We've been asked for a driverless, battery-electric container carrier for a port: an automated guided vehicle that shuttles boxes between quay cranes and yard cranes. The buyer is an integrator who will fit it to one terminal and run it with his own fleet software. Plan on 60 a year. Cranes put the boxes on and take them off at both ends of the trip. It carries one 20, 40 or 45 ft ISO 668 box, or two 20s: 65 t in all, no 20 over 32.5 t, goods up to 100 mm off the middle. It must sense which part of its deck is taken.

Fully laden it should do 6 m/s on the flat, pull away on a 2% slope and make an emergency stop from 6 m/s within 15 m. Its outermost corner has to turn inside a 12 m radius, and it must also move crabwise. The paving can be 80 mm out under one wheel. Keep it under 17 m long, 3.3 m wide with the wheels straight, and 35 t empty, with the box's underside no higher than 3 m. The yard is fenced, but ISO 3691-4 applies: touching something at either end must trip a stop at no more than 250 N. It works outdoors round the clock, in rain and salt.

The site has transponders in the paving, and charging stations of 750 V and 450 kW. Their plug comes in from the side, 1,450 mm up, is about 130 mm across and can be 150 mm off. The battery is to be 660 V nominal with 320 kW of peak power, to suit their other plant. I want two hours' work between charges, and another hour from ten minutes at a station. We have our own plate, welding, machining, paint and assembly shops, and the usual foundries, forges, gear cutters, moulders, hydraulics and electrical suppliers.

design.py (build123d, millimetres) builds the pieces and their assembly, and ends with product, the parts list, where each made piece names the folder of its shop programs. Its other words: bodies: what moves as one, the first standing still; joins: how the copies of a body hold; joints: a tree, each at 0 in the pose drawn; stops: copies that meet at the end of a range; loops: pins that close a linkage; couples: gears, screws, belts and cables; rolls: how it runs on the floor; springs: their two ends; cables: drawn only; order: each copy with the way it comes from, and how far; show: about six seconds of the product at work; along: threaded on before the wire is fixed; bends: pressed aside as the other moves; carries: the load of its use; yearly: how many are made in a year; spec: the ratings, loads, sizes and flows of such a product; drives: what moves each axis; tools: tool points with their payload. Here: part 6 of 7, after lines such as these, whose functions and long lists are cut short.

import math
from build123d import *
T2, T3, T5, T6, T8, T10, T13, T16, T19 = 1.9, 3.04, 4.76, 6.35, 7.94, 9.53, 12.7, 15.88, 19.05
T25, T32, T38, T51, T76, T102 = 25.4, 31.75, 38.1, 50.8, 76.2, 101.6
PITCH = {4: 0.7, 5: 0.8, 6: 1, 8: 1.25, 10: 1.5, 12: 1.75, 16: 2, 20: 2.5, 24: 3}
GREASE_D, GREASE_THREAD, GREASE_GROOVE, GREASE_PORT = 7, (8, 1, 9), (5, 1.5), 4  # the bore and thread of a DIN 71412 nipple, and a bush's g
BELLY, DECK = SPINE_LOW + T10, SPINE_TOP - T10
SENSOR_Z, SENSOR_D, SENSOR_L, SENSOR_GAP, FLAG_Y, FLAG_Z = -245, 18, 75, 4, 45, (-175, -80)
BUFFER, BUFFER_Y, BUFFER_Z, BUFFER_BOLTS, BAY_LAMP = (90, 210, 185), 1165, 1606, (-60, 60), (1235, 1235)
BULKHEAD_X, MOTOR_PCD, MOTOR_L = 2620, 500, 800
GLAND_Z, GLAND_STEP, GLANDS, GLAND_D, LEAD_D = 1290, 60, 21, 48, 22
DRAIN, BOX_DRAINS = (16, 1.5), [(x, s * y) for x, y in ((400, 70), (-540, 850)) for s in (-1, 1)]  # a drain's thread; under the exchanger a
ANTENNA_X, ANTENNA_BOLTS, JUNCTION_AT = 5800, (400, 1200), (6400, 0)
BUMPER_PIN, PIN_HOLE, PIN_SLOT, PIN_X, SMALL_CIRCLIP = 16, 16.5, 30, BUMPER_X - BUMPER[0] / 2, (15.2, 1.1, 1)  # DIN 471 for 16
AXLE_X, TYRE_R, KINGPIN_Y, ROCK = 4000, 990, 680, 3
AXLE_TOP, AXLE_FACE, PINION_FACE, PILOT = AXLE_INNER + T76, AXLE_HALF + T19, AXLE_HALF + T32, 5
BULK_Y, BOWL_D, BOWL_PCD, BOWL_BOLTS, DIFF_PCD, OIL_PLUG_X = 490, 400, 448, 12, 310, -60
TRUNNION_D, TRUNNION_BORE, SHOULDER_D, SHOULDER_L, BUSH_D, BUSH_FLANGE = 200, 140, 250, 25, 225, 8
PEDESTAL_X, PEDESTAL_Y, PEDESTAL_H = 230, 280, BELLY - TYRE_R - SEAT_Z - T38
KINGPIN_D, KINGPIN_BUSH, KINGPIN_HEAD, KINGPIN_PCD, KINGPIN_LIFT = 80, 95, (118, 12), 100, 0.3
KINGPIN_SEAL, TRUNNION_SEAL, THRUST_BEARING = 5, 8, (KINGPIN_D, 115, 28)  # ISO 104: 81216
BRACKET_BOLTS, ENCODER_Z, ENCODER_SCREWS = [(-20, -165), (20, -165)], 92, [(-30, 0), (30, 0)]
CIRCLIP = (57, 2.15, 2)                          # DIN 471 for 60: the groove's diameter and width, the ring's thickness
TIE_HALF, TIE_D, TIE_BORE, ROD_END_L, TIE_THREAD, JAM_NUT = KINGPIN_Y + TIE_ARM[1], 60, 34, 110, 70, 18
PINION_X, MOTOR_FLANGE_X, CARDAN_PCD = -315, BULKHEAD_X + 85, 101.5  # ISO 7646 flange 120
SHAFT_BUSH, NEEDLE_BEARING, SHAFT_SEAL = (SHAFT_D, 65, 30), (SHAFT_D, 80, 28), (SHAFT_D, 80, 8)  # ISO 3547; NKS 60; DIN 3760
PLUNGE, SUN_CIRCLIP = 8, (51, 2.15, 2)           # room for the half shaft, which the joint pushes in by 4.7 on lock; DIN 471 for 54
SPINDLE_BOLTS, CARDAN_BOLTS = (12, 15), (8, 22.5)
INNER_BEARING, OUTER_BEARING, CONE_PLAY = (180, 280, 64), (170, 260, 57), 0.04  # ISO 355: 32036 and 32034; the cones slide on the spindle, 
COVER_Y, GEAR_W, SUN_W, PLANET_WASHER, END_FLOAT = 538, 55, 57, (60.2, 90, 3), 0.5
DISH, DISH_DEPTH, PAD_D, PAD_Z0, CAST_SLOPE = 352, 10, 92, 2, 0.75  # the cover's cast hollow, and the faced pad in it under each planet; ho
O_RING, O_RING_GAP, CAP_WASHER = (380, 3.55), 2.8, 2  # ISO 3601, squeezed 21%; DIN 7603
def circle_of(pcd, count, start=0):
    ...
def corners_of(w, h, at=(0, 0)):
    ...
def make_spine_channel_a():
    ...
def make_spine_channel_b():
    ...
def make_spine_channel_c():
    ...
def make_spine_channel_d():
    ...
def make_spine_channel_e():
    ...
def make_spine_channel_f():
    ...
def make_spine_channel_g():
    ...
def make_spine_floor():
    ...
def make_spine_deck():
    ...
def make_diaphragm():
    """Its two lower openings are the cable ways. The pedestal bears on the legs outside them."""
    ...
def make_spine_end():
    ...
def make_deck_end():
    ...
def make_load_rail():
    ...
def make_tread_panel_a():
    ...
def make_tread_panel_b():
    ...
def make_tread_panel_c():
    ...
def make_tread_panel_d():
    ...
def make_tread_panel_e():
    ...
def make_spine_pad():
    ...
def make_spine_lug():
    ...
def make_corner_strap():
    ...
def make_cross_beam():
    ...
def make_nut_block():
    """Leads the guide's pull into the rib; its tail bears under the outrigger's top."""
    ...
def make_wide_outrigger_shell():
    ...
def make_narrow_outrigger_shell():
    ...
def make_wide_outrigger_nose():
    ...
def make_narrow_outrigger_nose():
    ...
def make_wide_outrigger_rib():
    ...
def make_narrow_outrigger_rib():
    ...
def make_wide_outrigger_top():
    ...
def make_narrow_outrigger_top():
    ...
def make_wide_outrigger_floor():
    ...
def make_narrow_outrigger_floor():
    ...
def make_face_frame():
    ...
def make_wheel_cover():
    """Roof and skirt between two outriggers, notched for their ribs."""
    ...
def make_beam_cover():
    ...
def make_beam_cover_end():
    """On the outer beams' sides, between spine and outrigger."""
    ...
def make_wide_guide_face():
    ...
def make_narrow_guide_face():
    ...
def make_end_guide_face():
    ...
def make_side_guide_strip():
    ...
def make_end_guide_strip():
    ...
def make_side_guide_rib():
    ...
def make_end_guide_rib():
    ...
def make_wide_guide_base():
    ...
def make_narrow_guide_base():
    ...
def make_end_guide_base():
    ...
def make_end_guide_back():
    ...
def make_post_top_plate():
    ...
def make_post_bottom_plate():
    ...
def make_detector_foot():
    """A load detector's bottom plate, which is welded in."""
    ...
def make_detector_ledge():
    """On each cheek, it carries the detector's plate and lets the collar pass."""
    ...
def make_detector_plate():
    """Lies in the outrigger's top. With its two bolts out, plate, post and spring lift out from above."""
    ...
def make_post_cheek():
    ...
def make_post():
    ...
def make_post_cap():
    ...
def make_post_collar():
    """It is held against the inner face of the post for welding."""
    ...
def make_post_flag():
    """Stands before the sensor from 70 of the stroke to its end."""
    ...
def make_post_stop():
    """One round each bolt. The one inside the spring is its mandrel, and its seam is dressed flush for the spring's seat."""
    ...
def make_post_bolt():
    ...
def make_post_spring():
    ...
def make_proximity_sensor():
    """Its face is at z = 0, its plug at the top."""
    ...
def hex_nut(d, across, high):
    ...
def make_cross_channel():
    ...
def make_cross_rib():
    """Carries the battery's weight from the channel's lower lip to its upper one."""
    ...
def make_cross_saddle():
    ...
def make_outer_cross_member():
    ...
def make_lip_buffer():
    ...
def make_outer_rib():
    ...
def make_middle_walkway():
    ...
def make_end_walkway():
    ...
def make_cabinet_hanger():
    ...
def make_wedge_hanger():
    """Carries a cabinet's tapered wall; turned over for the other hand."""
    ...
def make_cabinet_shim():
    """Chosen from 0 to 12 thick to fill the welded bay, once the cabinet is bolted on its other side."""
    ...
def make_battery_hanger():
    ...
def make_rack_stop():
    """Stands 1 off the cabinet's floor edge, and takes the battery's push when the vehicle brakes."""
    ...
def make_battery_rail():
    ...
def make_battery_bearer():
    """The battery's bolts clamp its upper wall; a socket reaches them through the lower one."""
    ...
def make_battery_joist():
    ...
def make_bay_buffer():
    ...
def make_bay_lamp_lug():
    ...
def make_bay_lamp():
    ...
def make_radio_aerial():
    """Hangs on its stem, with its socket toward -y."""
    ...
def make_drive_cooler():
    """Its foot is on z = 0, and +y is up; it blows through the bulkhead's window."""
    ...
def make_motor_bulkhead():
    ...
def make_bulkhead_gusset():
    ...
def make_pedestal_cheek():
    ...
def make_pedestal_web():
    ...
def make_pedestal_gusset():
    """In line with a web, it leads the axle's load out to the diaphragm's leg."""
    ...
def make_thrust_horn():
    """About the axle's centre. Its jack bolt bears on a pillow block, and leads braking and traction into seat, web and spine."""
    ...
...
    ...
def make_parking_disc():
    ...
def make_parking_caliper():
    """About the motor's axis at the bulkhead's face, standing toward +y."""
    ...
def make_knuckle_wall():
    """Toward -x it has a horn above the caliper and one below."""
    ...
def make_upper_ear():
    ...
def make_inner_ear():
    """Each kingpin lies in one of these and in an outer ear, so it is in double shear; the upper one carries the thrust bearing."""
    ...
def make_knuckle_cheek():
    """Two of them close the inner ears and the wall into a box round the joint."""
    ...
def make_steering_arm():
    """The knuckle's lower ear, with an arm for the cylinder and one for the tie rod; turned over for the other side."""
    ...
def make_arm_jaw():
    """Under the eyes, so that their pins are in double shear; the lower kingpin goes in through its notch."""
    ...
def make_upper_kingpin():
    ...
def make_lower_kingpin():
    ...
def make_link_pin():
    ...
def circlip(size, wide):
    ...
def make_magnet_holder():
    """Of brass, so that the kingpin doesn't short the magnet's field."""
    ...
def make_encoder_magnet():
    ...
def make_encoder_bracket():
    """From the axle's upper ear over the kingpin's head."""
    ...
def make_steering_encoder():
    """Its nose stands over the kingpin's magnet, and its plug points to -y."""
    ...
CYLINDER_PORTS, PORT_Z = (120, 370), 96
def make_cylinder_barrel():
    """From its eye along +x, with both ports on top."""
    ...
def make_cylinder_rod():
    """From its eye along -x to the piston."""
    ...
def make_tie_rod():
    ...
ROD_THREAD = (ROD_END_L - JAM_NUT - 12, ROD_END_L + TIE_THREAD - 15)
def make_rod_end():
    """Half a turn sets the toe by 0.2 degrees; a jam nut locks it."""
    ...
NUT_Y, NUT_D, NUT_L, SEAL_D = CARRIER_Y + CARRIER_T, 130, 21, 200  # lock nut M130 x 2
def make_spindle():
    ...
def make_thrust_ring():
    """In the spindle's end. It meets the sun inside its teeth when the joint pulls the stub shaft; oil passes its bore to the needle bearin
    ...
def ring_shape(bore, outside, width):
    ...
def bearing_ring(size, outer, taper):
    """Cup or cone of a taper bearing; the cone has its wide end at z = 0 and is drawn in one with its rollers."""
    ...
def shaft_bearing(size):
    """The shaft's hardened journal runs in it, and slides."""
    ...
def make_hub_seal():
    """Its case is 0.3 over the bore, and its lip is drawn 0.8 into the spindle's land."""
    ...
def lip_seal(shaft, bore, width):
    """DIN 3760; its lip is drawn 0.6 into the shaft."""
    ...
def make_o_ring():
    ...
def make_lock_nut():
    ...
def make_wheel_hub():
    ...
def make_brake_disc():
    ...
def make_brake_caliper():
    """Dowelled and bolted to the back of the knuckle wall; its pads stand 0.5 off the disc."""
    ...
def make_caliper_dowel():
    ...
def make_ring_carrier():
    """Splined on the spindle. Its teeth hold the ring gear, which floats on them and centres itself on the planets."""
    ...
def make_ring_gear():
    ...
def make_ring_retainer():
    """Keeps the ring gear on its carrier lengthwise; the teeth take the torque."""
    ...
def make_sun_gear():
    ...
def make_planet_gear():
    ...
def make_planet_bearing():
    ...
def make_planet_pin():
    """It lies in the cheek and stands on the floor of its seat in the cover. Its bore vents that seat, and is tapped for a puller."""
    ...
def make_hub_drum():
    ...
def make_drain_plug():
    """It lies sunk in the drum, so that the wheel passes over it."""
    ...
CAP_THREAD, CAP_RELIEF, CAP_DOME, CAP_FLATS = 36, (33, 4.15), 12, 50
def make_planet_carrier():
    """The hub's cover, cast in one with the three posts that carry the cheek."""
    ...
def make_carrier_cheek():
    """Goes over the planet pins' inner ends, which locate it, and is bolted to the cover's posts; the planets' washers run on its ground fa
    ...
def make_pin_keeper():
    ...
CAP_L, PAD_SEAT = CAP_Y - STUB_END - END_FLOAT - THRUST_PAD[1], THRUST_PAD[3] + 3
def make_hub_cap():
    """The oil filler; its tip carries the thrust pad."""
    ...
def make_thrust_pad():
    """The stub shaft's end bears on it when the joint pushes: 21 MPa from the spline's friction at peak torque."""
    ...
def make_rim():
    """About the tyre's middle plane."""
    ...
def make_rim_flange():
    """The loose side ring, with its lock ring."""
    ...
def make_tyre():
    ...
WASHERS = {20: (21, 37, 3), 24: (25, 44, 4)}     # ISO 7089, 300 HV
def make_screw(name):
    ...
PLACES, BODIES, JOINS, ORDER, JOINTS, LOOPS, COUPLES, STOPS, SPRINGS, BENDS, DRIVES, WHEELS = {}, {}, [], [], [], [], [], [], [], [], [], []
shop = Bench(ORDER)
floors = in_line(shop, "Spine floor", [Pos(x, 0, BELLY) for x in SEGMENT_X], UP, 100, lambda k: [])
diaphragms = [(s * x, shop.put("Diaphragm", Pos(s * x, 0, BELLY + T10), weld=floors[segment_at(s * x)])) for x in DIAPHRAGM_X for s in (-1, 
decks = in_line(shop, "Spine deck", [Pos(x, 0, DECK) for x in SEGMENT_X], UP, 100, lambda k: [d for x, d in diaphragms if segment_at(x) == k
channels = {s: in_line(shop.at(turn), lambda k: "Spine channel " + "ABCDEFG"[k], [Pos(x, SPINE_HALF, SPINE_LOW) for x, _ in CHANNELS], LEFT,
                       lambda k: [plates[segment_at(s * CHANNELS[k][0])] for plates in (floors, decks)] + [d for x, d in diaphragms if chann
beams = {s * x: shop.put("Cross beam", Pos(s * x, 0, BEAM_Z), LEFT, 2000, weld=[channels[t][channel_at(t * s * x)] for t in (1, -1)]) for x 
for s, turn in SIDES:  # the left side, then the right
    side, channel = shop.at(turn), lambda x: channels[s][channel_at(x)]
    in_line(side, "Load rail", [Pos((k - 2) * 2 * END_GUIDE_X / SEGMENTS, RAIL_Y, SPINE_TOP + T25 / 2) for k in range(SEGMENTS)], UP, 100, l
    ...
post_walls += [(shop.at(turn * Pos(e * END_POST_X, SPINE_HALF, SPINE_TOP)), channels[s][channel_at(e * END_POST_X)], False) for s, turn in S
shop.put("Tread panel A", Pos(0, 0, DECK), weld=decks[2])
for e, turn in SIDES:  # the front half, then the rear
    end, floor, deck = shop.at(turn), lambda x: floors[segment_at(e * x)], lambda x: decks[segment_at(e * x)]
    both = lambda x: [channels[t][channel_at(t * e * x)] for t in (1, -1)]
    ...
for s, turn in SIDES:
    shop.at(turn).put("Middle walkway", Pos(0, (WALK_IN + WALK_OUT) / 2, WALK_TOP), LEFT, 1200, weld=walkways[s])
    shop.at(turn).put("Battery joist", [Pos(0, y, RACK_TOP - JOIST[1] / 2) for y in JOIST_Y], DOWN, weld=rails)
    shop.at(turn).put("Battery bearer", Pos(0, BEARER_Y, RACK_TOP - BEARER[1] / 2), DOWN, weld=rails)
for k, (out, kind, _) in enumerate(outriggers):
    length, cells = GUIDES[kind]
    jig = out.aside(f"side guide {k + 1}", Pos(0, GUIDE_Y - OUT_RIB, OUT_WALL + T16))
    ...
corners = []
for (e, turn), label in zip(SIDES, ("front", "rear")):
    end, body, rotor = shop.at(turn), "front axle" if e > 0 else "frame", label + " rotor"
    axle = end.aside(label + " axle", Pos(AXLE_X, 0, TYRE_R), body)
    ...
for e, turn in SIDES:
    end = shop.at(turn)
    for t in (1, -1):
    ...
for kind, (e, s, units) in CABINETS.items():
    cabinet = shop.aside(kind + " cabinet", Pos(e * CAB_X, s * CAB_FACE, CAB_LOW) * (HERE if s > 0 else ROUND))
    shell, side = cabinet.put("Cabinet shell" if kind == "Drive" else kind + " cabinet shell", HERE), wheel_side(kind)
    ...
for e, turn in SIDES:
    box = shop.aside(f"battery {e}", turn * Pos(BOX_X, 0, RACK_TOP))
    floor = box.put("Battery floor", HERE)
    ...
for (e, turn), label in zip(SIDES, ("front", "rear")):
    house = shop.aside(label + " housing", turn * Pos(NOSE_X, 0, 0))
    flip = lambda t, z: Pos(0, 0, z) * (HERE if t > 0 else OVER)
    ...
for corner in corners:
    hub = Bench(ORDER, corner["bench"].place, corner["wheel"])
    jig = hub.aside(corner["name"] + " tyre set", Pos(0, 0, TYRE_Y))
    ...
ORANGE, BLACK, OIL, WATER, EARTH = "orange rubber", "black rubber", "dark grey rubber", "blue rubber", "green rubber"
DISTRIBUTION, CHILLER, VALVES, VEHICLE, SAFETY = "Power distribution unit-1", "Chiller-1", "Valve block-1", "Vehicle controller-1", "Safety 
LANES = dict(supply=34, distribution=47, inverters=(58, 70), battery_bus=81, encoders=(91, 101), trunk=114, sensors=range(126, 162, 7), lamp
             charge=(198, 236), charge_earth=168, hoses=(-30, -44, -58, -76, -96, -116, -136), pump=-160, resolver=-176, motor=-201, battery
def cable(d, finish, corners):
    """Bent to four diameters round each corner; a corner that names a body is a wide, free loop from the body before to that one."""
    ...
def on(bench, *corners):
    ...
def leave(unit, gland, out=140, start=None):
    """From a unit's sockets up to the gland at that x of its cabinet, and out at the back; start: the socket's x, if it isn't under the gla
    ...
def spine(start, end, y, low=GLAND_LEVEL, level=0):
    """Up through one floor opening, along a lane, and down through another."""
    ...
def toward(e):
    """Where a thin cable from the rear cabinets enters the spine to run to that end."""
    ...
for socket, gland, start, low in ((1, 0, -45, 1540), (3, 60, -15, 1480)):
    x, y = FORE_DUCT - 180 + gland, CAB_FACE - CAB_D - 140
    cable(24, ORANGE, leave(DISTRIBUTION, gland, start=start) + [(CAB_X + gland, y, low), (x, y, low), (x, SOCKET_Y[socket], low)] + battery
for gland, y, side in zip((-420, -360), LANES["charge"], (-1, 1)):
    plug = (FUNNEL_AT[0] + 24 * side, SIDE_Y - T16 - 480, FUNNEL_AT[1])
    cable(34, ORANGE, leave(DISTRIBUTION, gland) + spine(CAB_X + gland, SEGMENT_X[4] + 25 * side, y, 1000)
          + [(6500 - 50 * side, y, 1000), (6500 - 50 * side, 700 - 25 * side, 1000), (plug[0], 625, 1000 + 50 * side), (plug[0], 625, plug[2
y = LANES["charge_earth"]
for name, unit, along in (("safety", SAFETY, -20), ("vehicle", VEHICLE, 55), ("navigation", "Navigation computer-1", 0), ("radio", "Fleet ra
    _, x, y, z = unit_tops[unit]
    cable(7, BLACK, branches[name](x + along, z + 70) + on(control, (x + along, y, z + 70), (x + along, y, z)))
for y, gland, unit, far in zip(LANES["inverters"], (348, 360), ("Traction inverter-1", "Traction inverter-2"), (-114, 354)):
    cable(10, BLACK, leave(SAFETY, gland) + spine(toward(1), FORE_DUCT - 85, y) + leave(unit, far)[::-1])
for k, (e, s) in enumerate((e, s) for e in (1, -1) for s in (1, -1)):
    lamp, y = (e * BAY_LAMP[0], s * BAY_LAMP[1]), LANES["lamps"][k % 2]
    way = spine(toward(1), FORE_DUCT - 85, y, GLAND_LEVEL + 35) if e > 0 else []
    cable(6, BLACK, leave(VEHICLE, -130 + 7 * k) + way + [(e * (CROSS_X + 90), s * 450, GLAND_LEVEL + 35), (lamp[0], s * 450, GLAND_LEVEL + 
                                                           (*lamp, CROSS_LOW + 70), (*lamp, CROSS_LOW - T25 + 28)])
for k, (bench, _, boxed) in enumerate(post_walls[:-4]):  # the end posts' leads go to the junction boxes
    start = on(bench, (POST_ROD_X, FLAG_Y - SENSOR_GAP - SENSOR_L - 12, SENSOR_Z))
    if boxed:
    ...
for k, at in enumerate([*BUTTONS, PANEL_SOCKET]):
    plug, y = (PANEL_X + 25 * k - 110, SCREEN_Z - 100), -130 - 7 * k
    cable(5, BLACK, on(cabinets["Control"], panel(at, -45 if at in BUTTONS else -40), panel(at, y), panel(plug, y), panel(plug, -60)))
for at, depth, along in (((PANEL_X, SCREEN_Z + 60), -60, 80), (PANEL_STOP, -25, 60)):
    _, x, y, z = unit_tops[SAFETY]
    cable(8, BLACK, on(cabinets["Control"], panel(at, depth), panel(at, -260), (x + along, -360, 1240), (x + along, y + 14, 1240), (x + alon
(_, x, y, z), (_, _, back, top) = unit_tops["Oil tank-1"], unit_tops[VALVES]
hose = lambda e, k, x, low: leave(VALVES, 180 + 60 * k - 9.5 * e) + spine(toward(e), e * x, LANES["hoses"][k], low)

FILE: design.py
for k, corner in enumerate(corners):
    e, bench = 1 - 2 * (k // 2), corner["corner"]
    left = bench.point((0, 0, 0))[1] > 0
    window = BELLY - PEDESTAL_H / 2 - TYRE_R
    cable(13, OIL, hose(e, 2 - left, AXLE_X + 40 * corner["side"], TYRE_R + window + 80) + on(
        bench, (40, PEDESTAL_Y - KINGPIN_Y - 90, window), (40, PEDESTAL_Y - KINGPIN_Y + 110, window - 20), (0, -25, window - 110, corner["knuckle"]), (0, 0, 425), (295, 0, 425), (295, 0, 95), (295, 140, 95)))
    cable(8, BLACK, leave(VEHICLE, -74 + 9.3 * k) + spine(toward(e), e * (AXLE_X - 60 * corner["side"]), LANES["encoders"][left], TYRE_R + window - 20) + on(
        bench, (-60, PEDESTAL_Y - KINGPIN_Y - 60, window - 60), (-60, -200, window - 60, corner["axle"]), *[(0, y, AXLE_TOP + ENCODER_Z + T6 + 24) for y in (-200, -45)]))
    for j, port in enumerate(CYLINDER_PORTS):
        x, y, z = corner["ports"].point((port, 0, PORT_Z))
        drop, rise = AXLE_X + 530 + 25 * j + 50 * left, z + 80 + 25 * j
        cable(19, OIL, hose(e, 3 + 2 * (not left) + j, drop, 1250) + [(e * drop, y * 0.6, rise, corner["ports"].body), (x, y, rise), (x, y, z)])


def copies(shape, piece):
    return [place * shape for place in PLACES[piece]]


def made(material, finish, *names):
    return {name: {"folder": name.lower().replace(" ", "_"), "material": material, "finish": finish, **({"threads": MADE_THREADS[name]} if name in MADE_THREADS else {})} for name in names}


def bought(what, kg, finish, material="steel", **more):
    return {"bought": what, "grams": 1000 * kg, "finish": finish, "material": material, **more}


def thread(male, d, start, end, pitch=None):
    return {"male": male, "d": d, "pitch": pitch or PITCH[d], "from": list(start), "to": list(end)}


def tapped_in(points, d, z, depth):
    return [thread(False, d, (*q, z), (*q, z + depth)) for q in points]


S355, S235, ALLOY, CASE, BRONZE = "structural steel S355", "mild steel S235", "alloy steel 42CrMo4", "case-hardening steel 16MnCr5", "phosphor bronze"
RED, DARK, MID, GREY = "#e0281a paint", "#2e2e30 paint", "#6c6c6e paint", "#a2a2a4 paint"
MOTOR = "liquid-cooled AC traction motor 660 V, 110 kW and 700 N m rated, 160 kW and 1100 N m peak, with resolver"
DIFFERENTIAL = "spiral bevel differential gearbox 41:6, oil-filled, with its own seals"
DRIVE_SHAFT = "steering axle drive shaft with sealed double cardan joint for 40 degrees and hardened journals, 4000 N m running and 12000 N m static"
CYLINDER = "hydraulic steering cylinder 130/70 x 255, 210 bar, with bronze-bushed eyes"
THRUST = "cylindrical roller thrust bearing 81216, 560 kN static, with a sealing shroud"
BUSHING = [thread(True, 22, (0, 0, 0), (0, 0, -24), 1.5)]
TWIN_LAMP = "twin LED head and tail lamp 24 V 12 W, recessed in its frame"
TOUCH_SCREEN = "operator touch screen 24 V 15 W, IP66"
BUTTON = "illuminated push button 24 V 2 A, 22 mm"
ROCK_MOUNT = "laminated rubber axle spring, two stacks 110 x 150 bonded to a steel plate, 70 Shore A, 135 kN/mm"
ARM_SUPPORT = "support roller 50 x 25, PA6 on sealed stainless ball bearings, 1 kN, in a stainless bracket"
PADDLE = "sealed paddle slam latch with gasket and clamp bracket, IP66"
GAS_SPRING = "stainless gas spring 500 to 885, {} N, with locking tube and ball sockets DIN 71805"
MADE_THREADS = {
    "Hub cap": [thread(True, CAP_THREAD, (0, 0, 0), (0, 0, -CAP_L), 2)],
    "Planet carrier": [thread(False, CAP_THREAD, (0, 0, DISH_DEPTH), (0, 0, T32), 2)],
}

if __name__ == "__main__":
    assembly = Compound(children=[
        *copies(make_spine_floor(), "Spine floor"),  # Spine floor
        *copies(make_diaphragm(), "Diaphragm"),  # Diaphragm
        *copies(make_spine_deck(), "Spine deck"),  # Spine deck
        *copies(make_spine_channel_a(), "Spine channel A"),  # Spine channel A
        *copies(make_spine_channel_b(), "Spine channel B"),  # Spine channel B
        *copies(make_spine_channel_c(), "Spine channel C"),  # Spine channel C
        *copies(make_spine_channel_d(), "Spine channel D"),  # Spine channel D
        *copies(make_spine_channel_e(), "Spine channel E"),  # Spine channel E
        *copies(make_spine_channel_f(), "Spine channel F"),  # Spine channel F
        *copies(make_spine_channel_g(), "Spine channel G"),  # Spine channel G
        *copies(make_cross_beam(), "Cross beam"),  # Cross beam
        *copies(make_load_rail(), "Load rail"),  # Load rail
        *copies(make_spine_pad(), "Spine pad"),  # Spine pad
        *copies(make_spine_lug(), "Spine lug"),  # Spine lug
        *copies(make_corner_strap(), "Corner strap"),  # Corner strap
        *copies(make_beam_cover(), "Beam cover"),  # Beam cover
        *copies(make_beam_cover_end(), "Beam cover end"),  # Beam cover end
        *copies(make_wide_outrigger_shell(), "Wide outrigger shell"),  # Wide outrigger shell
        *copies(make_wide_outrigger_rib(), "Wide outrigger rib"),  # Wide outrigger rib
        *copies(make_wide_outrigger_nose(), "Wide outrigger nose"),  # Wide outrigger nose
        *copies(make_wide_outrigger_floor(), "Wide outrigger floor"),  # Wide outrigger floor
        *copies(make_face_frame(), "Face frame"),  # Face frame
        *copies(make_narrow_outrigger_shell(), "Narrow outrigger shell"),  # Narrow outrigger shell
        *copies(make_narrow_outrigger_rib(), "Narrow outrigger rib"),  # Narrow outrigger rib
        *copies(make_narrow_outrigger_nose(), "Narrow outrigger nose"),  # Narrow outrigger nose
        *copies(make_narrow_outrigger_floor(), "Narrow outrigger floor"),  # Narrow outrigger floor
        *copies(make_wheel_cover(), "Wheel cover"),  # Wheel cover
        *copies(make_post_cheek(), "Post cheek"),  # Post cheek
        *copies(make_post_top_plate(), "Post top plate"),  # Post top plate
        *copies(make_detector_foot(), "Detector foot"),  # Detector foot
        *copies(make_detector_ledge(), "Detector ledge"),  # Detector ledge
        *copies(make_detector_plate(), "Detector plate"),  # Detector plate
        *copies(make_wide_outrigger_top(), "Wide outrigger top"),  # Wide outrigger top
        *copies(make_nut_block(), "Nut block"),  # Nut block
        *copies(make_narrow_outrigger_top(), "Narrow outrigger top"),  # Narrow outrigger top
        *copies(make_tread_panel_a(), "Tread panel A"),  # Tread panel A
        *copies(make_spine_end(), "Spine end"),  # Spine end
        *copies(make_deck_end(), "Deck end"),  # Deck end
        *copies(make_tread_panel_b(), "Tread panel B"),  # Tread panel B
        *copies(make_tread_panel_c(), "Tread panel C"),  # Tread panel C
        *copies(make_tread_panel_d(), "Tread panel D"),  # Tread panel D
        *copies(make_tread_panel_e(), "Tread panel E"),  # Tread panel E
        *copies(make_end_guide_base(), "End guide base"),  # End guide base
        *copies(make_end_guide_rib(), "End guide rib"),  # End guide rib
        *copies(make_end_guide_face(), "End guide face"),  # End guide face
        *copies(make_end_guide_strip(), "End guide strip"),  # End guide strip
        *copies(make_end_guide_back(), "End guide back"),  # End guide back
        *copies(make_cross_saddle(), "Cross saddle"),  # Cross saddle
        *copies(make_cross_channel(), "Cross channel"),  # Cross channel
        *copies(make_cross_rib(), "Cross rib"),  # Cross rib
        *copies(make_outer_cross_member(), "Outer cross member"),  # Outer cross member
        *copies(make_outer_rib(), "Outer rib"),  # Outer rib
        *copies(make_end_walkway(), "End walkway"),  # End walkway
        *copies(make_cabinet_hanger(), "Cabinet hanger"),  # Cabinet hanger
        *copies(make_wedge_hanger(), "Wedge hanger"),  # Wedge hanger
        *copies(make_bay_lamp_lug(), "Bay lamp lug"),  # Bay lamp lug
        *copies(make_battery_hanger(), "Battery hanger"),  # Battery hanger
        *copies(make_rack_stop(), "Rack stop"),  # Rack stop
        *copies(make_battery_rail(), "Battery rail"),  # Battery rail
        *copies(make_motor_bulkhead(), "Motor bulkhead"),  # Motor bulkhead
        *copies(make_bulkhead_gusset(), "Bulkhead gusset"),  # Bulkhead gusset
        *copies(make_pedestal_web(), "Pedestal web"),  # Pedestal web
        *copies(make_pedestal_cheek(), "Pedestal cheek"),  # Pedestal cheek
        *copies(make_pedestal_gusset(), "Pedestal gusset"),  # Pedestal gusset
        *copies(make_axle_seat(), "Axle seat"),  # Axle seat
        *copies(make_thrust_horn(), "Thrust horn"),  # Thrust horn
        *copies(make_housing_saddle(), "Housing saddle"),  # Housing saddle
        *copies(make_earth_stud(), "Earth stud"),  # Earth stud
        *copies(make_axle_chock(), "Axle chock"),  # Axle chock
        *copies(make_chock_shim(), "Chock shim"),  # Chock shim
        *copies(make_middle_walkway(), "Middle walkway"),  # Middle walkway
        *copies(make_battery_bearer(), "Battery bearer"),  # Battery bearer
        *copies(make_battery_joist(), "Battery joist"),  # Battery joist
        *copies(make_wide_guide_base(), "Wide guide base"),  # Wide guide base
        *copies(make_side_guide_rib(), "Side guide rib"),  # Side guide rib
        *copies(make_wide_guide_face(), "Wide guide face"),  # Wide guide face
        *copies(make_side_guide_strip(), "Side guide strip"),  # Side guide strip
        *copies(make_narrow_guide_base(), "Narrow guide base"),  # Narrow guide base
        *copies(make_narrow_guide_face(), "Narrow guide face"),  # Narrow guide face
        *copies(make_post(), "Post"),  # Post
        *copies(make_post_cap(), "Post cap"),  # Post cap
        *copies(make_post_collar(), "Post collar"),  # Post collar
        *copies(make_post_stop(), "Post stop"),  # Post stop
        *copies(make_post_flag(), "Post flag"),  # Post flag
        *copies(make_proximity_sensor(), "Proximity sensor"),  # Proximity sensor
        *copies(hex_nut(SENSOR_D, 24, 4), "Sensor nut"),  # Sensor nut
        *copies(make_post_spring(), "Post spring"),  # Post spring
        *copies(make_post_bottom_plate(), "Post bottom plate"),  # Post bottom plate
        *copies(make_post_bolt(), "Post bolt"),  # Post bolt
        *copies(make_pinion_wall(), "Pinion wall"),  # Pinion wall
        *copies(make_axle_ear(), "Axle ear"),  # Axle ear
        *copies(make_bowl_plate(), "Bowl plate"),  # Bowl plate
        *copies(make_axle_bulkhead(), "Axle bulkhead"),  # Axle bulkhead
        *copies(make_bowl_wall(), "Bowl wall"),  # Bowl wall
        *copies(make_trunnion(), "Trunnion"),  # Trunnion
        *copies(make_anchor_pad(), "Anchor pad"),  # Anchor pad
        *copies(make_anchor_plate(), "Anchor plate"),  # Anchor plate
        *copies(make_jaw_block(), "Jaw block"),  # Jaw block
        *copies(make_anchor_jaw(), "Anchor jaw"),  # Anchor jaw
        *copies(make_kingpin_bush(), "Kingpin bush"),  # Kingpin bush
        *copies(make_backing_washer(), "Backing washer"),  # Backing washer
        *copies(make_kingpin_shim(), "Kingpin shim"),  # Kingpin shim
        *copies(lip_seal(KINGPIN_D, KINGPIN_BUSH, KINGPIN_SEAL), "Kingpin seal"),  # Kingpin seal
        *copies(make_grease_nipple(), "Grease nipple"),  # Grease nipple
        *copies(make_differential_case(), "Differential case"),  # Differential case
        *copies(make_differential_pinion(), "Differential pinion"),  # Differential pinion
        *copies(make_differential_output(), "Differential output"),  # Differential output
        *copies(make_bowl_cover(), "Bowl cover"),  # Bowl cover
        *copies(shaft_bearing(SHAFT_BUSH), "Shaft bush"),  # Shaft bush
        *copies(make_half_shaft(), "Half shaft"),  # Half shaft
        *copies(make_joint_cross(), "Joint cross"),  # Joint cross
        *copies(make_centre_yoke(), "Centre yoke"),  # Centre yoke
        *copies(make_stub_shaft(), "Stub shaft"),  # Stub shaft
        *copies(make_knuckle_wall(), "Knuckle wall"),  # Knuckle wall
        *copies(make_upper_ear(), "Upper ear"),  # Upper ear
        *copies(make_inner_ear(), "Inner ear"),  # Inner ear
        *copies(make_knuckle_cheek(), "Knuckle cheek"),  # Knuckle cheek
        *copies(make_steering_arm(), "Steering arm"),  # Steering arm
        *copies(make_arm_jaw(), "Arm jaw"),  # Arm jaw
        *copies(ring_shape(KINGPIN_D + 0.2, THRUST_BEARING[1], THRUST_BEARING[2] / 2), "Thrust bearing top"),  # Thrust bearing top
        *copies(ring_shape(*THRUST_BEARING[:2], THRUST_BEARING[2] / 2), "Thrust bearing bottom"),  # Thrust bearing bottom
        *copies(make_upper_kingpin(), "Upper kingpin"),  # Upper kingpin
        *copies(make_lower_kingpin(), "Lower kingpin"),  # Lower kingpin
        *copies(make_encoder_magnet(), "Encoder magnet"),  # Encoder magnet
        *copies(make_magnet_holder(), "Magnet holder"),  # Magnet holder
        *copies(make_encoder_bracket(), "Encoder bracket"),  # Encoder bracket
        *copies(make_steering_encoder(), "Steering encoder"),  # Steering encoder
        *copies(make_spindle(), "Spindle"),  # Spindle
        *copies(shaft_bearing(NEEDLE_BEARING), "Needle bearing"),  # Needle bearing
        *copies(make_thrust_ring(), "Thrust ring"),  # Thrust ring
        *copies(lip_seal(*SHAFT_SEAL), "Shaft seal"),  # Shaft seal
        *copies(make_wheel_hub(), "Wheel hub"),  # Wheel hub
        *copies(bearing_ring(INNER_BEARING, True, 8), "Inner bearing cup"),  # Inner bearing cup
        *copies(bearing_ring(INNER_BEARING, False, 8), "Inner bearing cone"),  # Inner bearing cone
        *copies(bearing_ring(OUTER_BEARING, True, 7), "Outer bearing cup"),  # Outer bearing cup
        *copies(bearing_ring(OUTER_BEARING, False, 7), "Outer bearing cone"),  # Outer bearing cone

        *copies(make_hub_seal(), "Hub seal"),  # Hub seal
        *copies(make_brake_disc(), "Brake disc"),  # Brake disc
        *copies(make_brake_caliper(), "Brake caliper"),  # Brake caliper
        *copies(make_caliper_dowel(), "Caliper dowel"),  # Caliper dowel
        *copies(make_ring_carrier(), "Ring carrier"),  # Ring carrier
        *copies(make_ring_gear(), "Ring gear"),  # Ring gear
        *copies(make_ring_retainer(), "Ring retainer"),  # Ring retainer
        *copies(make_lock_nut(), "Lock nut"),  # Lock nut
        *copies(make_sun_gear(), "Sun gear"),  # Sun gear
        *copies(circlip(SUN_CIRCLIP, 5), "Sun circlip"),  # Sun circlip
        *copies(make_o_ring(), "O-ring"),  # O-ring
        *copies(make_hub_drum(), "Hub drum"),  # Hub drum
        *copies(make_drain_plug(), "Drain plug"),  # Drain plug
        *copies(make_planet_carrier(), "Planet carrier"),  # Planet carrier
        *copies(make_carrier_cheek(), "Carrier cheek"),  # Carrier cheek
        *copies(make_planet_gear(), "Planet gear"),  # Planet gear
        *copies(make_planet_bearing(), "Planet bearing"),  # Planet bearing
        *copies(make_planet_pin(), "Planet pin"),  # Planet pin
        *copies(ring_shape(*PLANET_WASHER), "Planet washer"),  # Planet washer
        *copies(make_pin_keeper(), "Pin keeper"),  # Pin keeper
        *copies(ring_shape(CAP_THREAD + 0.2, 42, CAP_WASHER), "Cap washer"),  # Cap washer
        *copies(make_hub_cap(), "Hub cap"),  # Hub cap
        *copies(make_thrust_pad(), "Thrust pad"),  # Thrust pad
        *copies(make_tie_rod(), "Tie rod"),  # Tie rod
        *copies(make_rod_end(), "Rod end"),  # Rod end
        *copies(hex_nut(36, 55, JAM_NUT), "Jam nut"),  # Jam nut
        *copies(make_cylinder_barrel(), "Cylinder barrel"),  # Cylinder barrel
        *copies(make_cylinder_rod(), "Cylinder rod"),  # Cylinder rod
        *copies(make_link_pin(), "Link pin"),  # Link pin
        *copies(circlip(CIRCLIP, 5), "Circlip"),  # Circlip
        *copies(make_pillow_block(), "Pillow block"),  # Pillow block
        *copies(make_trunnion_bush(), "Trunnion bush"),  # Trunnion bush
        *copies(lip_seal(TRUNNION_D, BUSH_D, TRUNNION_SEAL), "Trunnion seal"),  # Trunnion seal
        *copies(make_rock_buffer(), "Rock buffer"),  # Rock buffer
        *copies(make_spring_shim(), "Spring shim"),  # Spring shim
        *copies(make_rock_spring_plate(), "Rock spring plate"),  # Rock spring plate
        *copies(make_rock_spring(), "Rock spring"),  # Rock spring
        *copies(hex_nut(24, 36, 21.5), "Jack nut"),  # Jack nut
        *copies(make_drive_cooler(), "Drive cooler"),  # Drive cooler
        *copies(make_motor_stator(), "Motor stator"),  # Motor stator
        *copies(make_motor_rotor(), "Motor rotor"),  # Motor rotor
        *copies(make_parking_disc(), "Parking disc"),  # Parking disc
        *copies(make_parking_caliper(), "Parking caliper"),  # Parking caliper
        *copies(make_cardan_shaft(), "Cardan shaft"),  # Cardan shaft
        *copies(make_bay_buffer(), "Bay buffer"),  # Bay buffer
        *copies(make_lip_buffer(), "Lip buffer"),  # Lip buffer
        *copies(make_bay_lamp(), "Bay lamp"),  # Bay lamp
        *copies(make_radio_aerial(), "Radio aerial"),  # Radio aerial
        *copies(make_cabinet_shell(), "Cabinet shell"),  # Cabinet shell
        *copies(make_power_cabinet_shell(), "Power cabinet shell"),  # Power cabinet shell
        *copies(make_control_cabinet_shell(), "Control cabinet shell"),  # Control cabinet shell
        *copies(make_hydraulic_cabinet_shell(), "Hydraulic cabinet shell"),  # Hydraulic cabinet shell
        *copies(make_cabinet_shim(), "Cabinet shim"),  # Cabinet shim
        *copies(make_cabinet_floor(), "Cabinet floor"),  # Cabinet floor
        *copies(make_power_cabinet_floor(), "Power cabinet floor"),  # Power cabinet floor
        *copies(make_hydraulic_cabinet_floor(), "Hydraulic cabinet floor"),  # Hydraulic cabinet floor
        *copies(make_air_duct(), "Air duct"),  # Air duct
        *copies(make_power_mounting_plate(), "Power mounting plate"),  # Power mounting plate
        *copies(make_cabinet_frame(), "Cabinet frame"),  # Cabinet frame
        *copies(make_cabinet_roof(), "Cabinet roof"),  # Cabinet roof
        *copies(grommet(GLAND_D, T3), "Grommet"),  # Grommet
        *copies(make_unit("Power distribution unit"), "Power distribution unit"),  # Power distribution unit
        *copies(make_unit("Converter"), "Converter"),  # Converter
        *copies(make_unit("Buffer battery"), "Buffer battery"),  # Buffer battery
        *copies(make_unit("Chiller"), "Chiller"),  # Chiller
        *copies(make_cabinet_door(), "Cabinet door"),  # Cabinet door
        *copies(door_prop(1), "Right door prop"),  # Right door prop
        *copies(door_prop(-1), "Left door prop"),  # Left door prop
        *copies(door_prop(1), "Right light prop"),  # Right light prop
        *copies(door_prop(-1), "Left light prop"),  # Left light prop
        *copies(make_door_bracket(), "Door bracket"),  # Door bracket
        *copies(make_prop_bracket(), "Prop bracket"),  # Prop bracket
        *copies(make_hinge(), "Hinge"),  # Hinge
        *copies(make_side_hinge(), "Side hinge"),  # Side hinge
        *copies(gasket("Cabinet door"), "Cabinet door gasket"),  # Cabinet door gasket
        *copies(make_latch(), "Latch"),  # Latch
        *copies(make_latch_gasket(), "Latch gasket"),  # Latch gasket
        *copies(make_drive_mounting_plate(), "Drive mounting plate"),  # Drive mounting plate
        *copies(make_unit("Traction inverter"), "Traction inverter"),  # Traction inverter
        *copies(make_unit("Extinguisher"), "Extinguisher"),  # Extinguisher
        *copies(make_hydraulic_mounting_plate(), "Hydraulic mounting plate"),  # Hydraulic mounting plate
        *copies(make_unit("Oil tank"), "Oil tank"),  # Oil tank
        *copies(make_unit("Pump unit"), "Pump unit"),  # Pump unit
        *copies(make_unit("Valve block"), "Valve block"),  # Valve block
        *copies(make_unit("Accumulator"), "Accumulator"),  # Accumulator
        *copies(make_control_mounting_plate(), "Control mounting plate"),  # Control mounting plate
        *copies(make_mullion(), "Mullion"),  # Mullion
        *copies(make_unit("Vehicle controller"), "Vehicle controller"),  # Vehicle controller
        *copies(make_unit("Safety controller"), "Safety controller"),  # Safety controller
        *copies(make_unit("Navigation computer"), "Navigation computer"),  # Navigation computer
        *copies(make_unit("Fleet radio"), "Fleet radio"),  # Fleet radio
        *copies(make_board_spacer(), "Board spacer"),  # Board spacer
        *copies(make_interface_board(), "Interface board"),  # Interface board
        *copies(make_panel_door(), "Panel door"),  # Panel door
        *copies(make_panel_frame(), "Panel frame"),  # Panel frame
        *copies(make_legend_strip(), "Legend strip"),  # Legend strip
        *copies(make_operator_screen(), "Operator screen"),  # Operator screen
        *copies(make_screen_glass(), "Screen glass"),  # Screen glass
        *copies(make_service_socket(), "Service socket"),  # Service socket
        *copies(make_door_handle(), "Door handle"),  # Door handle
        *copies(make_panel_stop_button(), "Panel stop button"),  # Panel stop button
        *copies(make_push_button(), "Red button"),  # Red button
        *copies(make_push_button(), "Blue button"),  # Blue button
        *copies(make_push_button(), "Green button"),  # Green button
        *copies(make_key_switch(), "Key switch"),  # Key switch
        *copies(make_green_knob(), "Green knob"),  # Green knob
        *copies(make_switch_plate(), "Switch plate"),  # Switch plate
        *copies(make_button_ring(), "Button ring"),  # Button ring
        *copies(make_ring_nut(), "Ring nut"),  # Ring nut
        *copies(gasket("Panel door"), "Panel door gasket"),  # Panel door gasket
        *copies(make_lock_cam(), "Lock cam"),  # Lock cam
        *copies(make_control_door(), "Control door"),  # Control door
        *copies(gasket("Control door"), "Control door gasket"),  # Control door gasket
        *copies(make_battery_floor(), "Battery floor"),  # Battery floor
        *copies(make_battery_wall(), "Battery wall"),  # Battery wall
        *copies(make_battery_end_wall(), "Battery end wall"),  # Battery end wall
        *copies(make_battery_bulkhead(), "Battery bulkhead"),  # Battery bulkhead
        *copies(make_battery_shelf(), "Battery shelf"),  # Battery shelf
        *copies(make_battery_frame(), "Battery frame"),  # Battery frame
        *copies(make_battery_roof(), "Battery roof"),  # Battery roof
        *copies(make_battery_manager(), "Battery manager"),  # Battery manager
        *copies(make_burst_vent(), "Burst vent"),  # Burst vent
        *copies(make_drain_valve(), "Drain valve"),  # Drain valve
        *copies(nylon_nut(8, 13, 6.8, 9.2), "Shelf nut"),  # Shelf nut
        *copies(make_battery_module(), "Battery module"),  # Battery module
        *copies(make_battery_door(), "Battery door"),  # Battery door
        *copies(gasket("Battery door"), "Battery door gasket"),  # Battery door gasket
        *copies(make_housing_floor(), "Housing floor"),  # Housing floor
        *copies(make_housing_web(), "Housing web"),  # Housing web
        *copies(make_chin_plate(), "Chin plate"),  # Chin plate
        *copies(make_slot_plate(), "Slot plate"),  # Slot plate
        *copies(make_slot_roof(), "Slot roof"),  # Slot roof
        *copies(make_dimple_back(), "Dimple back"),  # Dimple back
        *copies(make_slot_wall(), "Slot wall"),  # Slot wall
        *copies(make_scanner_shelf(), "Scanner shelf"),  # Scanner shelf
        *copies(make_scanner_hood(), "Scanner hood"),  # Scanner hood
        *copies(make_scanner_lip(), "Scanner lip"),  # Scanner lip
        *copies(make_hood_cheek(), "Hood cheek"),  # Hood cheek
        *copies(make_slit_wall(), "Slit wall"),  # Slit wall
        *copies(make_scanner_hanger(), "Scanner hanger"),  # Scanner hanger
        *copies(make_nose_plate(), "Nose plate"),  # Nose plate
        *copies(make_housing_trough(), "Housing trough"),  # Housing trough
        *copies(make_hanger_bar(), "Hanger bar"),  # Hanger bar
        *copies(make_corner_plate(), "Corner plate"),  # Corner plate
        *copies(make_socket_plate(), "Socket plate"),  # Socket plate
        *copies(make_edge_angle(), "Edge angle"),  # Edge angle
        *copies(make_skirt_pad(), "Skirt pad"),  # Skirt pad
        *copies(make_housing_top(), "Housing top"),  # Housing top
        *copies(make_ladder_plate(), "Ladder plate"),  # Ladder plate
        *copies(make_guard_front(), "Guard front"),  # Guard front
        *copies(make_guard_corner(), "Guard corner"),  # Guard corner
        *copies(make_guard_side(), "Guard side"),  # Guard side
        *copies(make_guard_cap(), "Guard cap"),  # Guard cap
        *copies(make_foot_leg(), "Foot leg"),  # Foot leg
        *copies(make_foot_plate(), "Foot plate"),  # Foot plate
        *copies(make_foot_stay(), "Foot stay"),  # Foot stay
        *copies(make_bumper_sleeve(), "Bumper sleeve"),  # Bumper sleeve
        *copies(make_sleeve_cap(), "Sleeve cap"),  # Sleeve cap
        *copies(make_stop_tube(), "Stop tube"),  # Stop tube
        *copies(make_sleeve_flange(), "Sleeve flange"),  # Sleeve flange
        *copies(make_sleeve_gusset(), "Sleeve gusset"),  # Sleeve gusset
        *copies(make_arm_glide(), "Arm glide"),  # Arm glide
        *copies(make_roller_bracket(), "Roller bracket"),  # Roller bracket
        *copies(make_roller_pad(), "Roller pad"),  # Roller pad
        *copies(make_arm_roller(), "Arm roller"),  # Arm roller
        *copies(make_transponder_antenna(), "Transponder antenna"),  # Transponder antenna
        *copies(make_junction_box(), "Junction box"),  # Junction box
        *copies(make_laser_scanner(), "Laser scanner"),  # Laser scanner
        *copies(make_end_lamp(), "End lamp"),  # End lamp
        *copies(make_end_lamp_lens(), "End lamp lens"),  # End lamp lens
        *copies(make_beacon(), "Beacon"),  # Beacon
        *copies(make_stop_box(), "Stop box"),  # Stop box
        *copies(make_stop_button(), "Stop button"),  # Stop button
        *copies(grommet(LEAD_D, T6), "Small grommet"),  # Small grommet
        *copies(make_charging_socket(), "Charging socket"),  # Charging socket
        *copies(make_bumper_beam(), "Bumper beam"),  # Bumper beam
        *copies(make_bumper_wing(), "Bumper wing"),  # Bumper wing
        *copies(make_bumper_cap(), "Bumper cap"),  # Bumper cap
        *copies(make_bumper_back(), "Bumper back"),  # Bumper back
        *copies(make_wing_back(), "Wing back"),  # Wing back
        *copies(make_bumper_lug(), "Bumper lug"),  # Bumper lug
        *copies(make_bumper_pin(), "Bumper pin"),  # Bumper pin
        *copies(circlip(SMALL_CIRCLIP, 3), "Small circlip"),  # Small circlip
        *copies(make_bumper_arm(), "Bumper arm"),  # Bumper arm
        *copies(make_arm_plug(), "Arm plug"),  # Arm plug
        *copies(make_tail_shoe(), "Tail shoe"),  # Tail shoe
        *copies(make_bumper_flag(), "Bumper flag"),  # Bumper flag
        *copies(make_bumper_stud(), "Bumper stud"),  # Bumper stud
        *copies(make_bumper_spring(), "Bumper spring"),  # Bumper spring
        *copies(nylon_nut(16, 24, 14.8, 19.6), "Stud nut"),  # Stud nut
        *copies(make_rim(), "Rim"),  # Rim
        *copies(make_tyre(), "Tyre"),  # Tyre
        *copies(make_rim_flange(), "Rim flange"),  # Rim flange
        *copies(make_screw("Bolt M20x50"), "Bolt M20x50"),  # Bolt M20x50
        *copies(make_screw("Bolt M16x16"), "Bolt M16x16"),  # Bolt M16x16
        *copies(make_screw("Bolt M16x55"), "Bolt M16x55"),  # Bolt M16x55
        *copies(make_screw("Bolt M8x16"), "Bolt M8x16"),  # Bolt M8x16
        *copies(make_screw("Cap screw M20x70"), "Cap screw M20x70"),  # Cap screw M20x70
        *copies(make_screw("Bolt M16x40"), "Bolt M16x40"),  # Bolt M16x40
        *copies(make_screw("Bolt M20x70"), "Bolt M20x70"),  # Bolt M20x70
        *copies(make_screw("Bolt M20x100"), "Bolt M20x100"),  # Bolt M20x100
        *copies(make_screw("Bolt M10x40"), "Bolt M10x40"),  # Bolt M10x40
        *copies(make_screw("Bolt M10x25"), "Bolt M10x25"),  # Bolt M10x25
        *copies(make_screw("Bolt M16x25"), "Bolt M16x25"),  # Bolt M16x25
        *copies(make_screw("Bolt M8x12"), "Bolt M8x12"),  # Bolt M8x12
        *copies(make_screw("Screw M5x8"), "Screw M5x8"),  # Screw M5x8
        *copies(make_screw("Screw M4x8"), "Screw M4x8"),  # Screw M4x8
        *copies(make_screw("Screw M5x10"), "Screw M5x10"),  # Screw M5x10
        *copies(make_screw("Bolt M8x20"), "Bolt M8x20"),  # Bolt M8x20
        *copies(make_screw("Bolt M10x16"), "Bolt M10x16"),  # Bolt M10x16
        *copies(make_screw("Bolt M6x10"), "Bolt M6x10"),  # Bolt M6x10
        *copies(make_screw("Screw M6x10"), "Screw M6x10"),  # Screw M6x10
        *copies(make_screw("Screw M6x16"), "Screw M6x16"),  # Screw M6x16
        *copies(make_screw("Bolt M10x20"), "Bolt M10x20"),  # Bolt M10x20
        *copies(make_screw("Bolt M20x60"), "Bolt M20x60"),  # Bolt M20x60
        *copies(make_screw("Bolt M24x65"), "Bolt M24x65"),  # Bolt M24x65
        *copies(ring_shape(*WASHERS[20]), "Washer M20"),  # Washer M20
        *copies(ring_shape(*WASHERS[24]), "Washer M24"),  # Washer M24
        *copies(make_screw("Bolt M8x25"), "Bolt M8x25"),  # Bolt M8x25
        *copies(make_screw("Screw M6x12"), "Screw M6x12"),  # Screw M6x12
        *copies(make_screw("Bolt M12x200"), "Bolt M12x200"),  # Bolt M12x200
        *copies(make_screw("Cap screw M16x130"), "Cap screw M16x130"),  # Cap screw M16x130
        *copies(make_screw("Bolt M24x140"), "Bolt M24x140"),  # Bolt M24x140
        *copies(make_screw("Bolt M16x30"), "Bolt M16x30"),  # Bolt M16x30
        *copies(make_screw("Bolt M6x16"), "Bolt M6x16"),  # Bolt M6x16
        *copies(make_screw("Screw M6x20"), "Screw M6x20"),  # Screw M6x20
        *copies(make_screw("Cap screw M8x16"), "Cap screw M8x16"),  # Cap screw M8x16
    ])

product = {
    "name": "Container terminal automated guided vehicle",
    "yearly": 60,
    "pieces": {
        **made(S355, RED, "Spine channel A", "Spine channel B", "Spine channel C", "Spine channel D", "Spine channel E", "Spine channel F", "Spine channel G",
               "Spine floor", "Spine deck", "Diaphragm", "Spine end", "Deck end", "Load rail", "Spine pad", "Spine lug", "Corner strap", "Cross beam",
               "Wide outrigger shell", "Narrow outrigger shell", "Wide outrigger nose", "Narrow outrigger nose", "Wide outrigger rib", "Narrow outrigger rib",
               "Wide outrigger top", "Narrow outrigger top", "Wide outrigger floor", "Narrow outrigger floor", "Face frame", "Post top plate", "Post bottom plate",
               "Post cheek", "Cross channel", "Cross saddle", "Outer cross member", "Cabinet hanger", "Battery hanger", "Battery rail", "Battery bearer", "Bay lamp lug",
               "Motor bulkhead", "Bulkhead gusset", "Pedestal cheek", "Pedestal web", "Axle seat", "Axle chock", "Housing saddle", "Nut block", "Cross rib", "Outer rib",
               "Rack stop", "Pedestal gusset", "Wedge hanger", "Thrust horn", "Battery joist", "Hanger bar", "Detector foot", "Detector ledge", "Detector plate"),
        **made(S235, RED, "Tread panel A", "Tread panel B", "Tread panel C", "Tread panel D", "Tread panel E", "Wheel cover", "Beam cover", "Middle walkway",
               "End walkway", "Ladder plate", "Socket plate", "Edge angle", "Skirt pad", "Roller pad", "Corner plate", "Nose plate", "Chin plate", "Slot plate", "Slot wall", "Housing top",
               "Housing trough", "Housing web", "Housing floor", "Guard side", "Guard corner", "Guard front", "Guard cap", "Foot leg", "Foot plate", "Bumper beam",
               "Bumper wing", "Bumper cap", "Bumper arm", "Arm plug", "Bumper sleeve", "Sleeve cap", "Cabinet shell", "Cabinet floor", "Cabinet roof",
               "Cabinet door", "Control door", "Panel door", "Panel frame", "Sleeve flange", "Sleeve gusset", "Cabinet frame", "Mullion", "Beam cover end",
               "Power cabinet shell", "Hydraulic cabinet shell", "Control cabinet shell", "Slot roof", "Dimple back", "Foot stay", "Stop tube", "Bumper back", "Wing back", "Bumper lug",
               "Power cabinet floor", "Hydraulic cabinet floor", "Air duct", "Scanner hanger"),
        **made(S355, DARK, "Wide guide face", "Narrow guide face", "End guide face", "Side guide rib", "End guide rib", "Wide guide base", "Narrow guide base",
               "End guide base", "End guide back", "Axle ear", "Pinion wall", "Bowl wall", "Bowl plate", "Axle bulkhead", "Bowl cover", "Trunnion", "Pillow block",
               "Anchor plate", "Anchor pad", "Knuckle wall", "Upper ear", "Steering arm", "Tie rod", "Jaw block", "Arm jaw", "Anchor jaw", "Inner ear", "Knuckle cheek",
               "Side guide strip", "End guide strip"),
        **made(S235, MID, "Scanner hood"),
        **made(S235, DARK, "Scanner lip", "Scanner shelf", "Hood cheek", "Slit wall", "Encoder bracket"),
        **made(S235, MID, "Post", "Post cap", "Post collar", "Post stop", "Post flag"),
        **made(S235, GREY, "Power mounting plate", "Drive mounting plate", "Hydraulic mounting plate", "Control mounting plate", "Battery floor", "Battery wall",
               "Battery shelf", "Battery roof", "Battery door", "Battery frame", "Battery end wall", "Battery bulkhead"),
        **made(S235, "zinc steel", "Cabinet shim", "Chock shim", "Spring shim", "Bumper pin", "Bumper flag"),
        **made(S355, GREY, "Hub drum", "Hub cap"),
        **made("ductile iron", GREY, "Planet carrier"),
        **made("PTFE", "white plastic", "Arm glide", "Tail shoe"),
        **made(S355, "steel", "Carrier cheek"),
        **made(S235, "steel", "Ring retainer", "Pin keeper"),
        **made("steel C45", "steel", "Brake disc", "Parking disc", "Backing washer", "Kingpin shim"),
        **made(ALLOY, "steel", "Spindle", "Upper kingpin", "Lower kingpin", "Link pin", "Ring gear", "Ring carrier"),
        **made(CASE, "steel", "Sun gear", "Planet gear", "Planet pin"),
        **made(BRONZE, "bronze", "Trunnion bush", "Kingpin bush", "Thrust ring", "Thrust pad"),
        **made("brass C360", "brass", "Magnet holder"),
        **made("ductile iron", DARK, "Wheel hub"),
        **made("spring steel", "zinc steel", "Post spring", "Bumper spring"),
        **made("aluminium 5052-H32", "aluminium", "Legend strip", "Switch plate"),
        **made("FR4", "green plastic", "Interface board"),
        # Laden, a tyre carries 24 t, and 27 in a stop. The controller keeps laden turns to 0.07 g, at 7.5 km/h on lock and 9 at most. The front axle's springs share the roll:
        # on tyres of 3.3 kN/mm the outer rear one takes 32 t, and 35 with the cargo 100 off centre
        "Tyre": bought("port tyre 24.00-29 IND, 42 ply rating, 10 bar, 33 t at 25 km/h and 36 t at 10 km/h", 560, "black rubber", "rubber"),
        "Rim": bought("multi-piece wheel 17.00/3.5-29, rim base with disc", 190, GREY),
        "Rim flange": bought("side ring and lock ring for rim 17.00/3.5-29", 30, GREY),
        "Motor stator": bought(MOTOR, 400, MID, threads=tapped_in(circle_of(MOTOR_PCD, 4, 45), 20, 0, -35)),
        "Motor rotor": bought(MOTOR, 160, "steel", threads=tapped_in(circle_of(CARDAN_PCD, *CARDAN_BOLTS), 10, MOTOR_FLANGE_X - BULKHEAD_X, -22)),
        "Differential case": bought(DIFFERENTIAL, 95, DARK, threads=tapped_in(circle_of(DIFF_PCD, 4, 45), 16, AXLE_FACE - PILOT, -30)),
        "Differential pinion": bought(DIFFERENTIAL, 10, "steel", threads=tapped_in(circle_of(CARDAN_PCD, *CARDAN_BOLTS), 10, PINION_X, 16)),
        "Differential output": bought(DIFFERENTIAL, 6, "steel"),
        "Half shaft": bought(DRIVE_SHAFT, 13, "steel"),
        "Stub shaft": bought(DRIVE_SHAFT, 11, "steel"),
        "Joint cross": bought(DRIVE_SHAFT, 1, "steel"),
        "Centre yoke": bought(DRIVE_SHAFT, 2, "steel"),
        "Cardan shaft": bought("cardan shaft 4000 N m with length compensation, flanges 120", 22, DARK),
        "Cylinder barrel": bought(CYLINDER, 22, DARK),
        "Cylinder rod": bought(CYLINDER, 16, "chrome"),
        "Rod end": bought("rod end with bronze-bushed eye, bore 60, M36 x 2", 4, "zinc steel", threads=[thread(True, 36, (0, -ROD_THREAD[0], 0), (0, -ROD_THREAD[1], 0), 2)]),
        "Jam nut": bought("thin nut ISO 8675 M36 x 2", 0.22, "zinc steel", threads=[thread(False, 36, (0, 0, 0), (0, 0, JAM_NUT), 2)]),
        "Sensor nut": bought("lock nut M18 x 1, sold with its sensor", 0.008, "nickel", "brass", threads=[thread(False, SENSOR_D, (0, 0, 0), (0, 0, 4), 1)]),
        "Shelf nut": {"bought": "ISO7040 M8", "finish": "zinc steel"},
        "Jack nut": {"bought": "ISO4032 M24", "finish": "zinc steel"},
        "Grease nipple": bought("grease nipple DIN 71412 A M8 x 1", 0.004, "zinc steel", threads=[thread(True, GREASE_THREAD[0], (0, 0, 0), (0, 0, -5.5), GREASE_THREAD[1])]),
        "Kingpin seal": bought("grease seal 80 x 95 x 5", 0.01, "black rubber", "rubber NBR"),
        "Trunnion seal": bought("grease seal 200 x 225 x 8", 0.07, "black rubber", "rubber NBR"),
        "Thrust bearing top": bought(THRUST, 0.45, "steel"),
        "Thrust bearing bottom": bought(THRUST, 0.5, "steel"),
        "Planet washer": bought("hardened thrust washer 60 x 90 x 3", 0.08, "steel"),
        "Small circlip": bought("circlip DIN 471 16 x 1", 0.001, "blackened steel", "spring steel"),
        "Drive cooler": bought("coolant radiator 15 kW with fan, pump and header tank, 24 V 15 A, IP68", 24, "black paint", "aluminium"),
        "Radio aerial": bought("vehicle radio aerial, IP67, on an M20 stem", 0.3, "black plastic", "PC", threads=[thread(True, 20, (0, 0, 0), (0, 0, 28))]),
        "Circlip": bought("circlip DIN 471 60 x 2", 0.013, "blackened steel", "spring steel"),
        "Shaft seal": bought("radial shaft seal 60 x 80 x 8", 0.03, "black rubber", "rubber NBR"),
        "O-ring": {"bought": "ORING 380x3.55"},
        "Cap washer": bought("sealing washer DIN 7603 A 36 x 42 x 2", 0.007, "copper", "copper"),
        "Earth stud": bought("earth pad 30 x 60 to weld on, with M8 stud, toothed washer and nut", 0.06, "stainless steel", "stainless steel"),
        **{f"{hand} {kind} prop": bought(GAS_SPRING.format(newtons), 0.7, "stainless steel", "stainless steel") for hand in ("Right", "Left") for kind, newtons in (("door", 500), ("light", 200))},
        "Door bracket": bought("angled gas spring bracket to weld, with ball stud 10", 0.09, "stainless steel", "stainless steel"),
        "Prop bracket": bought("gas spring bracket to weld, with ball stud 10", 0.05, "stainless steel", "stainless steel"),
        "Lock cam": bought("cam for the T handle", 0.08, "zinc steel", threads=[thread(False, 22, (0, 0, 0), (0, 0, -14), 1.5)]),
        "Cabinet door gasket": bought("hollow EPDM foam door seal 28 x 25.4, 30 N a metre to squeeze, 5.4 m", 0.4, "black rubber", "foam rubber EPDM"),
        "Control door gasket": bought("hollow EPDM foam door seal 28 x 25.4, 30 N a metre to squeeze, 4.6 m", 0.35, "black rubber", "foam rubber EPDM"),
        "Panel door gasket": bought("hollow EPDM foam door seal 28 x 25.4, 30 N a metre to squeeze, 3.4 m", 0.25, "black rubber", "foam rubber EPDM"),
        "Battery door gasket": bought("hollow EPDM foam door seal 28 x 25.4, 30 N a metre to squeeze, 4.2 m", 0.3, "black rubber", "foam rubber EPDM"),
        "Brake caliper": bought("hydraulic service brake caliper, four pistons of 90, 40 kN m at 160 bar, its foot reamed for two dowels", 42, DARK),
        "Caliper dowel": bought("hardened pull dowel ISO 8735 25 m6 x 70", 0.24, "steel"),
        "Parking caliper": bought("spring-applied parking brake caliper 2500 N m, released at 100 bar", 12, DARK),
        "Inner bearing cup": bought("taper roller bearing 32036", 4.6, "steel"),
        "Inner bearing cone": bought("taper roller bearing 32036", 9.6, "steel"),
        "Outer bearing cup": bought("taper roller bearing 32034", 3.5, "steel"),
        "Outer bearing cone": bought("taper roller bearing 32034", 7, "steel"),
        "Shaft bush": bought("PTFE-lined wrapped bush ISO 3547 60 x 65 x 30", 0.11, "steel"),
        "Needle bearing": bought("needle roller bearing NKS 60 without inner ring, 60 x 80 x 28", 0.34, "steel"),

        "Sun circlip": bought("circlip DIN 471 54 x 2", 0.011, "blackened steel", "spring steel"),
        "Drain plug": bought("magnetic screw plug DIN 906 M16 x 1.5, with sealant", 0.012, "zinc steel", threads=[thread(True, DRAIN[0], (0, 0, 0), (0, 0, -10), DRAIN[1])]),
        "Planet bearing": bought("needle roller cage K 60 x 68 x 27", 0.095, "steel"),
        "Hub seal": bought("cassette seal 200 x 280 x 15", 1, "black rubber", "rubber NBR"),
        "Lock nut": bought("lock nut M130 x 2, 175 x 21, with locking screw", 1.3, "steel", threads=[thread(False, NUT_D, (0, 0, 0), (0, 0, NUT_L), 2)]),
        "Rock buffer": bought("bump stop 90 x 114, steel with a bonded rubber face, stud M16", 4, "black paint", threads=[thread(True, 16, (0, 0, 0), (0, 0, 32))]),
        "Rock spring plate": bought(ROCK_MOUNT, 8, "black paint"),
        "Rock spring": bought(ROCK_MOUNT, 8, "black rubber", "rubber NR"),
        "Roller bracket": bought(ARM_SUPPORT, 0.55, "stainless steel", "stainless steel"),
        "Arm roller": bought(ARM_SUPPORT, 0.09, "black plastic", "PA6"),
        "Burst vent": bought("battery burst vent 100 with breather membrane and gasket, opens at 25 mbar, IP67", 0.5, "aluminium", "aluminium", threads=tapped_in(BURST_BOLTS, 6, 0, 16)),
        "Drain valve": bought("one-way drain valve M16 x 1.5 with seal, IP67", 0.04, "stainless steel", "stainless steel", threads=[thread(True, DRAIN[0], (0, 0, 0), (0, 0, -9), DRAIN[1])]),
        **{f"Washer M{d}": {"bought": f"ISO7089 M{d}", "finish": "zinc steel"} for d in WASHERS},
        "Encoder magnet": {"bought": "MAGNET 20x6"},
        "Steering encoder": bought("absolute magnetic angle encoder 24 V 0.1 A, CANopen Safety", 0.25, "aluminium", "aluminium"),
        "Proximity sensor": bought("inductive proximity sensor M18 x 1, 24 V 20 mA, with M12 plug", 0.1, "nickel", "brass", threads=[thread(True, SENSOR_D, (0, 0, 0), (0, 0, SENSOR_L), 1)]),
        "Bay buffer": bought("battery side buffer 210 x 185 x 90 with two steel inserts M16", 4.1, "dark grey plastic", "PA6", threads=[thread(False, 16, (0, u, 0), (-35, u, 0)) for u in BUFFER_BOLTS]),
        "Lip buffer": bought("domed bump stop 70 x 35, rubber on a steel foot with a stud M8", 0.2, "black paint", threads=[thread(True, 8, (0, 0, 0), (0, 0, 10))]),
        "Bay lamp": bought("LED status lamp 24 V 3 W on an M20 stem", 0.4, "white plastic", "PC", threads=[thread(True, 20, (0, 0, 0), (0, 0, 28))]),
        "Laser scanner": bought("outdoor safety laser scanner 24 V 25 W, protective field 4 m", 3.7, "black plastic", "aluminium", threads=[thread(False, 8, (0, s * 55, 0), (16, s * 55, 0)) for s in (-1, 1)]),
        "End lamp": bought(TWIN_LAMP, 0.6, "black plastic", "PC"),
        "End lamp lens": bought(TWIN_LAMP, 0.05, "#c8504c plastic", "PC"),
        "Beacon": bought("red LED warning lamp 24 V 6 W, with its gasket and brass inserts", 0.6, "#8a0f0f plastic", "PC", threads=tapped_in([(-35, 0), (35, 0)], 6, 0, 14)),
        "Stop box": bought("stop button enclosure IP66 with two break contacts 24 V 2 A", 0.5, RED, "aluminium", threads=[*tapped_in([(-35, 0), (35, 0)], 6, 0, 14), thread(False, 22, (0, 0, 115), (0, 0, 85), 1.5)]),
        "Stop button": bought("mushroom emergency stop button, 22 mm", 0.1, "red plastic", "PC", threads=BUSHING),
        "Panel stop button": bought("mushroom emergency stop button, 22 mm, with two break contacts 24 V 2 A", 0.15, "red plastic", "PC", threads=BUSHING),
        "Charging socket": bought("self-aligning fast-charge socket 750 V 750 A with funnel, sealed spring shutter, touch-proof contacts, leading earth and lagging pilot", 29, "stainless steel", "stainless steel"),
        "Transponder antenna": bought("transponder antenna 24 V 2 A, potted, with brass inserts", 45, "dark grey plastic", "PA6", threads=tapped_in(corners_of(*ANTENNA_BOLTS), 10, 0, -22)),
        "Junction box": bought("safe remote I/O box 24 V 10 A, IP67", 3, GREY, "aluminium"),
        "Operator screen": bought(TOUCH_SCREEN, 3.5, "aluminium", "aluminium", threads=tapped_in(SCREEN_SCREWS, 5, 0, 10)),
        "Screen glass": bought(TOUCH_SCREEN, 0.5, "#6b4a4a plastic", "glass"),
        "Service socket": bought("service socket and badge reader 24 V 1 W with flap and brass inserts", 0.4, "light grey plastic", "PC", threads=tapped_in(SOCKET_SCREWS, 5, 0, 10)),
        "Door handle": bought("locking T handle", 0.4, "chrome", "zinc", threads=[thread(True, 22, (0, 0, 0), (0, 0, -HANDLE_SHAFT), 1.5)]),
        "Red button": bought(BUTTON, 0.08, "red plastic", "PC", threads=BUSHING),
        "Green button": bought(BUTTON, 0.08, "green plastic", "PC", threads=BUSHING),
        "Blue button": bought(BUTTON, 0.08, "blue plastic", "PC", threads=BUSHING),
        "Key switch": bought("mode key switch 24 V 2 A, 22 mm", 0.1, "black plastic", "PC", threads=BUSHING),
        "Green knob": bought("jog switch 24 V 2 A, 22 mm, with a long knob that springs back to its middle", 0.12, "green plastic", "PC", threads=BUSHING),
